**Hand-over after visit: consumables distributor for chromatography labs**

They want a crimp-top autosampler vial in the 2 mL size. A lab technician fills it, crimps on a cap and stands it in the tray. The instrument then draws the sample through the septum, and the vial is thrown away. They expect to sell 20 million a year. It is a cheap consumable, so cost matters a great deal.

**It must fit (sizes given)**
- Tray pockets of 12.0 to 12.5 mm; overall height 32 ±0.5 mm.
- 11 mm crimp caps, 5.8 mm deep inside, with a 1.0 to 1.5 mm septum. These need a flange 10.8 ±0.2 mm across and 3.6 ±0.3 mm high. Below it the crimper's jaws need a neck of 8.6 mm at most, for at least 3 mm.
- Micro-inserts 6.0 mm across and 31 mm long, which must end level with the rim.

**It must do**
- Take a 1.5 mL fill and keep at least 0.3 mL of gas above it, so the needle does not pull a vacuum.
- Show the level from outside, with guide marks good to 0.1 mL at 0.5, 1.0 and 1.5 mL.
- Leave a clear area of 11 x 11 mm for a writing patch. Each lab brand supplies its own artwork.
- Seal on a flat rim at least 1.0 mm wide.
- Stand empty on a 10 degree slope.

**Loads**
- The crimper presses about 100 N on the rim and takes the reaction under the flange.
- The needle pushes down with up to 10 N while the vial stands in the tray.
- Some labs take the cap off again, at about 60 N.

**Environment**
- Water, alcohols, acetonitrile, hexane and dichloromethane. Nothing may leach into trace samples.
- -40 to 121 °C, including an autoclave cycle uncapped.

Caps, septa and inserts are bought separately.

## Design

The brief fixes the vial's outside at both ends: a tray pocket below and a crimp cap above. My freedom lies in the material, the wall, the floor, the shoulder and the marks. Three loads matter. The crimper's 100 N closes on itself between rim and flange. The needle's 10 N runs the whole way down to the tray. Decapping may pull 60 N upwards.

I settle the material first. Polypropylene would be cheap to mould, but hexane and dichloromethane swell it and it is hazy to read through. Soda-lime glass is clear and cheap, but it gives up more alkali to a trace sample and expands nearly three times as much with heat. I choose clear borosilicate glass 3.3.

**Tube or mould**

Glass can be blown in a mould or formed from drawn tube. A mould leaves seams down the flange and a wall that varies, so the wall has to be thicker on average. That costs room I don't have. With a 1.2 mm wall in the same outline, the vial holds about 1.72 mL to the brim, which leaves 0.22 mL of gas over a 1.5 mL fill. The brief wants 0.3 mL.

Drawn tube gives an even wall, a smooth bore and no seam, and at 20 million a year it suits a rotary machine with many spinning chucks. I take tube of 11.6 mm with a 0.9 mm wall. If the tube runs 0.2 mm large, it still drops into a 12.0 mm pocket.

Could the wall be thinner? The needle's push comes down the neck at a mean radius of 3.675 mm and has to step out to the body wall at 5.35 mm. I treat the shoulder as a plain strip that carries the full offset, with no help from its round shape. The line load is 10 / (2π x 3.675) = 0.433 N/mm, the moment is 0.433 x 1.675 = 0.725 N mm per mm, and the stress is 6 x 0.725 / 0.9² = 5.4 MPa. I work to 7 MPa in tension for this glass. A 0.7 mm wall gives 9.4 MPa by the same sum, so 0.9 mm stays.

**The mouth, between insert and cap**

The bore must pass a 6.0 mm insert, so I make it 6.2 mm. The flange is 10.8 mm across, which leaves 2.3 mm of glass from bore to edge. I spend that as a 0.5 mm rounded lip, 1.2 mm of flat rim and a 0.6 mm rounded outer edge that leads the cap on. At 100 N the flat carries 100 / 31.7 mm² = 3.2 MPa, in compression.

The neck is 8.5 mm, just inside the jaws' limit, so its wall is 1.15 mm and the flange overhangs it by 1.15 mm a side. A 5.8 mm cap over the flange and a septum squeezed by a fifth has 1.15 to 1.55 mm of skirt left to fold round the lower edge. The underside slopes 15 degrees, lower at the neck, so the skirt folds against a ramp and the flange is deepest at its root. Its height is 3.6 mm at the middle of the overhang. Shear at the root is 100 / (2π x 4.25 x 3.75) = 1.0 MPa.

The neck runs straight for 3.6 mm between its roundings. Below it a cone at 40 degrees to the horizontal, blended into the wall at 3 mm radius, keeps the tube's 0.9 mm thickness. The straight outer wall ends 21.2 mm above the bench. Neck and flange are both narrower than the tube, so the forming dies only ever press glass inwards and gather it. A plug in the bore holds the 6.2 mm and its collar flattens the rim.

**A floor with no height to spare**

The insert sets the floor: 32 less 31 leaves exactly 1.0 mm from the bench to the floor's highest point. Melting the tube shut leaves a small swelling at the centre. If the underside were flat, any sag there would make the vial rock. So I dish the base by 0.1 mm and let it stand on a ring. A 0.5 mm dish would be easier to hold in the flame, but with the same glass above it the insert would stand 0.4 mm proud of the rim and lift the septum.

The inside follows the dish. The floor is 0.86 to 0.90 mm thick, and the central lens, 3 mm across and 0.05 mm high, is blended in so that there is no crease. The heel has a 1.6 mm radius outside and 0.9 mm inside, which keeps the corner about as thick as the wall and leads the vial into its pocket.

The standing ring reaches a radius of 4.2 mm. Empty, the vial weighs 2.5 g with its centre of mass about 16.5 mm up, so it tips at arctan(4.2 / 16.5) = 14 degrees.

A conical floor would leave less sample behind. It would also take volume from the room and could not carry a full-width insert at this height. I keep the floor nearly flat and accept 0.075 mL left for each millimetre that the needle stops above it. Small samples go in an insert.

**Marks without a notch**

Etched or ground marks would start cracks in a 0.9 mm wall. I screen print the marks in enamel and fire them on, 0.03 mm proud. Each is 2 x 0.6 mm, at 7.4, 13.6 and 19.8 mm above the bench, all on the straight wall. There are two rows, with 12.8 mm of clear wall between them for the writing patch, which is the customer's artwork and not part of this drawing.

The bore of the body is 9.8 mm, or 75.4 mm² in area, so 0.48, 0.95 and 1.42 mL lie below the marks. Read at the foot of the meniscus, the liquid that climbs the wall adds an estimated 0.06 to 0.08 mL. The fills are then 0.54 to 0.57, 1.01 to 1.03 and 1.48 to 1.50 mL. A pitch of 6.63 mm would match half a millilitre. At 6.2 mm the upper two marks are within about 0.03 mL and the lowest holds up to 0.07 mL over. That is inside the 0.1 mL allowed, but leaves only 0.03 mL, or 0.4 mm of height, for errors in the floor, bore and print. Setting that mark 0.7 mm lower would centre it.

**Order of work**

The tube is bought in lengths; each vial uses about 37 mm of it. The machine forms the shoulder, neck and flange, flame-polishes the rim, melts the vial off the tube and flattens the base. Annealing follows, then printing and firing, then camera inspection for size and cracks. Nothing is assembled. The user adds any insert, fills the vial, sets the cap on and crimps.

**Check against the brief**

- Pocket: met, 11.63 mm over the print into 12.0 mm. Height: met, 32.0 mm.
- Flange: met, 10.8 mm across; its height runs from 3.45 mm at the edge to 3.75 mm at the neck. Neck: met at nominal size, 8.5 mm against 8.6 mm, straight for 3.6 mm; forming has only 0.1 mm to spare, so the neck must be gauged.
- Insert: met at nominal size, level with the rim. There is no margin: a high floor pushes the insert into the septum, so floor height must be gauged.
- Gas space: met, 1.93 mL to the brim less 1.5 mL leaves 0.43 mL.
- Marks: within 0.07 mL by calculation, against 0.1 mL, at nominal size; the making tolerances are still to be added up, and the meniscus share is to be tested.
- Writing area: met, 12.8 mm wide on 19.6 mm of straight wall.
- Rim: met, 1.2 mm flat. Slope: met, 14 degrees.
- Crimping at 100 N: met, 3.2 MPa on the rim and 1.0 MPa of shear at the flange root. Bending there, with all the load at the flange's edge, adds 6 x 100 / (2π x 4.25) x 1.15 / 3.75² = 1.8 MPa, which even trebled for the 0.4 mm corner stays under 7 MPa. Needle at 10 N: met, 5.4 MPa at the shoulder and about 4 MPa by the same sum at the heel, where the load steps in to the standing ring.
- Decapping at 60 N: not met. If a hand on the body takes the pull, the strip sum gives 32 MPa at the shoulder, against the 7 MPa I work to, and the glass could break in that hand. The round shape will lower that, but I can't say by how much. By that sum the shoulder and its bend into the wall need 1.95 mm of glass, thickened on the inside, which takes about 0.06 mL of the 0.13 mL of gas space to spare. That alone is no cure: the 0.9 mm wall just below has the same offset to carry, and the strip sum gives it the same 32 MPa. Still to be worked out is how far down the thicker glass must run before the round wall can take the bending, within the gas space that is left. The top mark must be set again if the bore narrows below it, and the vial must be pull-tested before release. The drawing doesn't have this thickening yet: it still shows the shoulder and bend at the tube's 0.9 mm.
- Solvents and 121 °C: met by the choice of glass, which these solvents don't attack and which keeps its shape to about 500 °C. Leaching: to be tested on trace samples, since this glass too gives up a little alkali. Water samples frozen at -40 °C: to be tested, since ice expands against the wall.
- Volume: 20 million a year is about 2,300 an hour round the clock; how many machines that takes is to be settled with the glassworks. Cost: not costed; tube and machine time must be priced before release.

design.py (build123d, millimetres) builds the pieces and their assembly, and ends with product, the parts list, where each made piece names the folder of its shop programs. Its other words: bodies: what moves as one, the first standing still; order: each copy with the way it comes from, and how far; yearly: how many are made in a year; spec: the ratings, loads, sizes and flows of such a product.

FILE: design.py
from math import degrees, radians, tan

from build123d import *


# Body: vial 12x32, for tray holes of 12.0 to 12.5
BODY_D = 11.6
HEIGHT = 32
WALL = 0.9  # the drawn tube's wall
HEEL_R = 1.6
SHOULDER_ANGLE = 40
SHOULDER_R = 3

# Base: a shallow dish inside the ring that it stands on
RING_D = 8
DISH = 0.1
FLOOR = 0.85  # least thickness; the floor rises with the dish, and a 31 long micro-insert ends level with the rim
LENS_D, LENS_H = 3, 0.05  # the swelling where the tube is melted shut
LENS_R = 5  # blends it into the floor

# Finish: crimp 11 neck, for an 11 mm aluminium cap with a septum
FLANGE_D, FLANGE_H = 10.8, 3.6
EDGE_R = 0.6
UNDER_ANGLE = 15  # the underside, which the cap's skirt is folded against
UNDER_R = 0.4
NECK_D = 8.5  # 8.6 at most, for the crimper's jaws
NECK_Z = 23.9  # where the neck meets the shoulder
NECK_R = 0.9
BORE_D = 6.2  # 6 mm mouth, with play for a 6.0 micro-insert
LIP_R = 0.5

# Fill lines: fired enamel, printed on the unbroken wall, a row at each edge of the writing patch (which is left off).
# They are uncalibrated guides, read at the foot of the meniscus: 0.48, 0.95 and 1.42 mL lie below them and the
# meniscus holds 0.06 (methanol) to 0.08 (water) more, so a fill to the top line is 1.48 to 1.50 mL
TICK_L, TICK_H = 2, 0.6
ENAMEL = 0.03  # thickness of the print
TICK_Z, TICK_PITCH, TICK_COUNT = 7.4, 6.2, 3
TICK_ROWS = (-69, 145)  # degrees from +x to the middle of each row

body_r, flange_r, neck_r, bore_r = BODY_D / 2, FLANGE_D / 2, NECK_D / 2, BORE_D / 2
room_r = body_r - WALL
slope = tan(radians(SHOULDER_ANGLE))
shoulder_z = NECK_Z - (body_r - neck_r) * slope
room_z = shoulder_z - WALL * tan(radians(90 - SHOULDER_ANGLE) / 2)
throat_z = room_z + (room_r - bore_r) * slope
under_z = HEIGHT - FLANGE_H
under_rise = (flange_r - neck_r) / 2 * tan(radians(UNDER_ANGLE))
lens_z = DISH + FLOOR
crown_z = lens_z + LENS_H
tick_arc = degrees(TICK_L / body_r)
tick_levels = [TICK_Z + i * TICK_PITCH for i in range(TICK_COUNT)]

# Corners of the half section, from the base up: radius, height, rounding
OUTSIDE = [
    (body_r, 0, HEEL_R),
    (body_r, shoulder_z, SHOULDER_R),
    (neck_r, NECK_Z, NECK_R),
    (neck_r, under_z - under_rise, UNDER_R),
    (flange_r, under_z + under_rise, EDGE_R),
    (flange_r, HEIGHT, EDGE_R),
]
INSIDE = [
    (LENS_D / 3, crown_z, LENS_R),
    (LENS_D / 2, lens_z, LENS_R),
    (room_r, FLOOR, WALL),
    (room_r, room_z, SHOULDER_R - WALL),
    (bore_r, throat_z, NECK_R + WALL),
    (bore_r, HEIGHT, LIP_R),
]


def make_vial():
    corners = OUTSIDE + INSIDE[::-1]
    ring, dish_top = (RING_D / 2, 0), (0, DISH)
    with BuildPart() as vial:
        with BuildSketch(Plane.XZ) as section:
            with BuildLine():
                TangentArc(dish_top, ring, tangent=(1, 0))
                Polyline(ring, *[(r, z) for r, z, _ in corners], (0, crown_z), dish_top)
            make_face()
            for r, z, rounding in corners:
                fillet(section.vertices().sort_by_distance((r, z, 0))[0], rounding)
        revolve(axis=Axis.Z)

        for row in TICK_ROWS:
            with BuildSketch(Plane.XZ.rotated((0, 0, row - tick_arc / 2))):
                with Locations([(body_r, z) for z in tick_levels]):
                    Rectangle(2 * ENAMEL, TICK_H)
            revolve(axis=Axis.Z, revolution_arc=tick_arc)
    return vial.part


if __name__ == "__main__":
    vial = make_vial()
    assembly = Compound(children=[
        Location((0, 0, 0)) * vial,  # Vial-1
    ])

GRAMS = 2.5
CRIMP_N = 100  # the crimper's plunger, through the septum onto the rim
empty_n, filled_n = 0.024, 0.04  # weight, empty and with 1.5 mL of water
body_grip = [body_r, 0, tick_levels[1]]
flange_grip = [flange_r, 0, HEIGHT - FLANGE_H / 2]


def act(name, mate, at, by, curve, source="worked"):
    """One move between the vial and a mate; the curve is newtons over millimetres."""
    return {"act": name, "mate": mate, "grip": "Vial-1", "at": at, "from": curve[0][0], "to": curve[-1][0],
            "by": by, "curve": curve, "source": source}


product = {
    "name": "Crimp-neck glass autosampler vial, 12 x 32, 2 mL",
    "yearly": 20_000_000,
    "pieces": {"Vial": {"folder": "vial", "material": "borosilicate glass 3.3", "finish": "clear"}},
    "bodies": {"vial": ["Vial-1"]},
    "order": [{"put": ["Vial-1"]}],
    "spec": {
        "size": [BODY_D, BODY_D, HEIGHT],
        "grams": GRAMS,
        "mates": [["Vial-1", "vial 12x32"], ["Vial-1", "crimp 11 neck"]],
        "wetted": ["Vial-1"],
        "meets": ["water", "ethanol", "methanol", "acetonitrile", "hexane", "dichloromethane", "autoclave"],
        "range_c": [-40, 121],
        "loads": [{"on": "Vial-1", "newtons": CRIMP_N, "way": [0, 0, -1], "at": [0, 0, HEIGHT]}],
        "acts": [
            act("lift", "bench", body_grip, ["weight"], [[0, empty_n], [40, empty_n]]),
            act("stand in rack", "vial 12x32 hole", flange_grip, ["weight"], [[20, -empty_n], [0, -empty_n]]),
            # The cap is sold separately. In its three acts a hand holds the vial while the cap moves, and
            # the curves for crimp and decap are forces at the cap, not at the tool's handles
            act("set cap on", "crimp 11 cap", body_grip, ["skirt sliding over the flange"],
                [[0, 0], [0.6, 0.1], [4.3, 0.1], [4.4, 1]], "estimated"),
            act("crimp", "crimp 11 cap", body_grip, ["septum squeezed on the rim", "skirt folded under the flange"],
                [[0, 0], [0.15, 40], [0.3, CRIMP_N]], "estimated"),
            act("tube from hole", "vial 12x32 hole", flange_grip, ["weight"], [[0, filled_n], [20, filled_n]]),
            act("decap", "crimp 11 cap", body_grip, ["skirt unfolding over the flange"],
                [[0, 0], [0.5, 60], [1.5, 10], [5, 0]], "estimated"),
        ],
    },
}
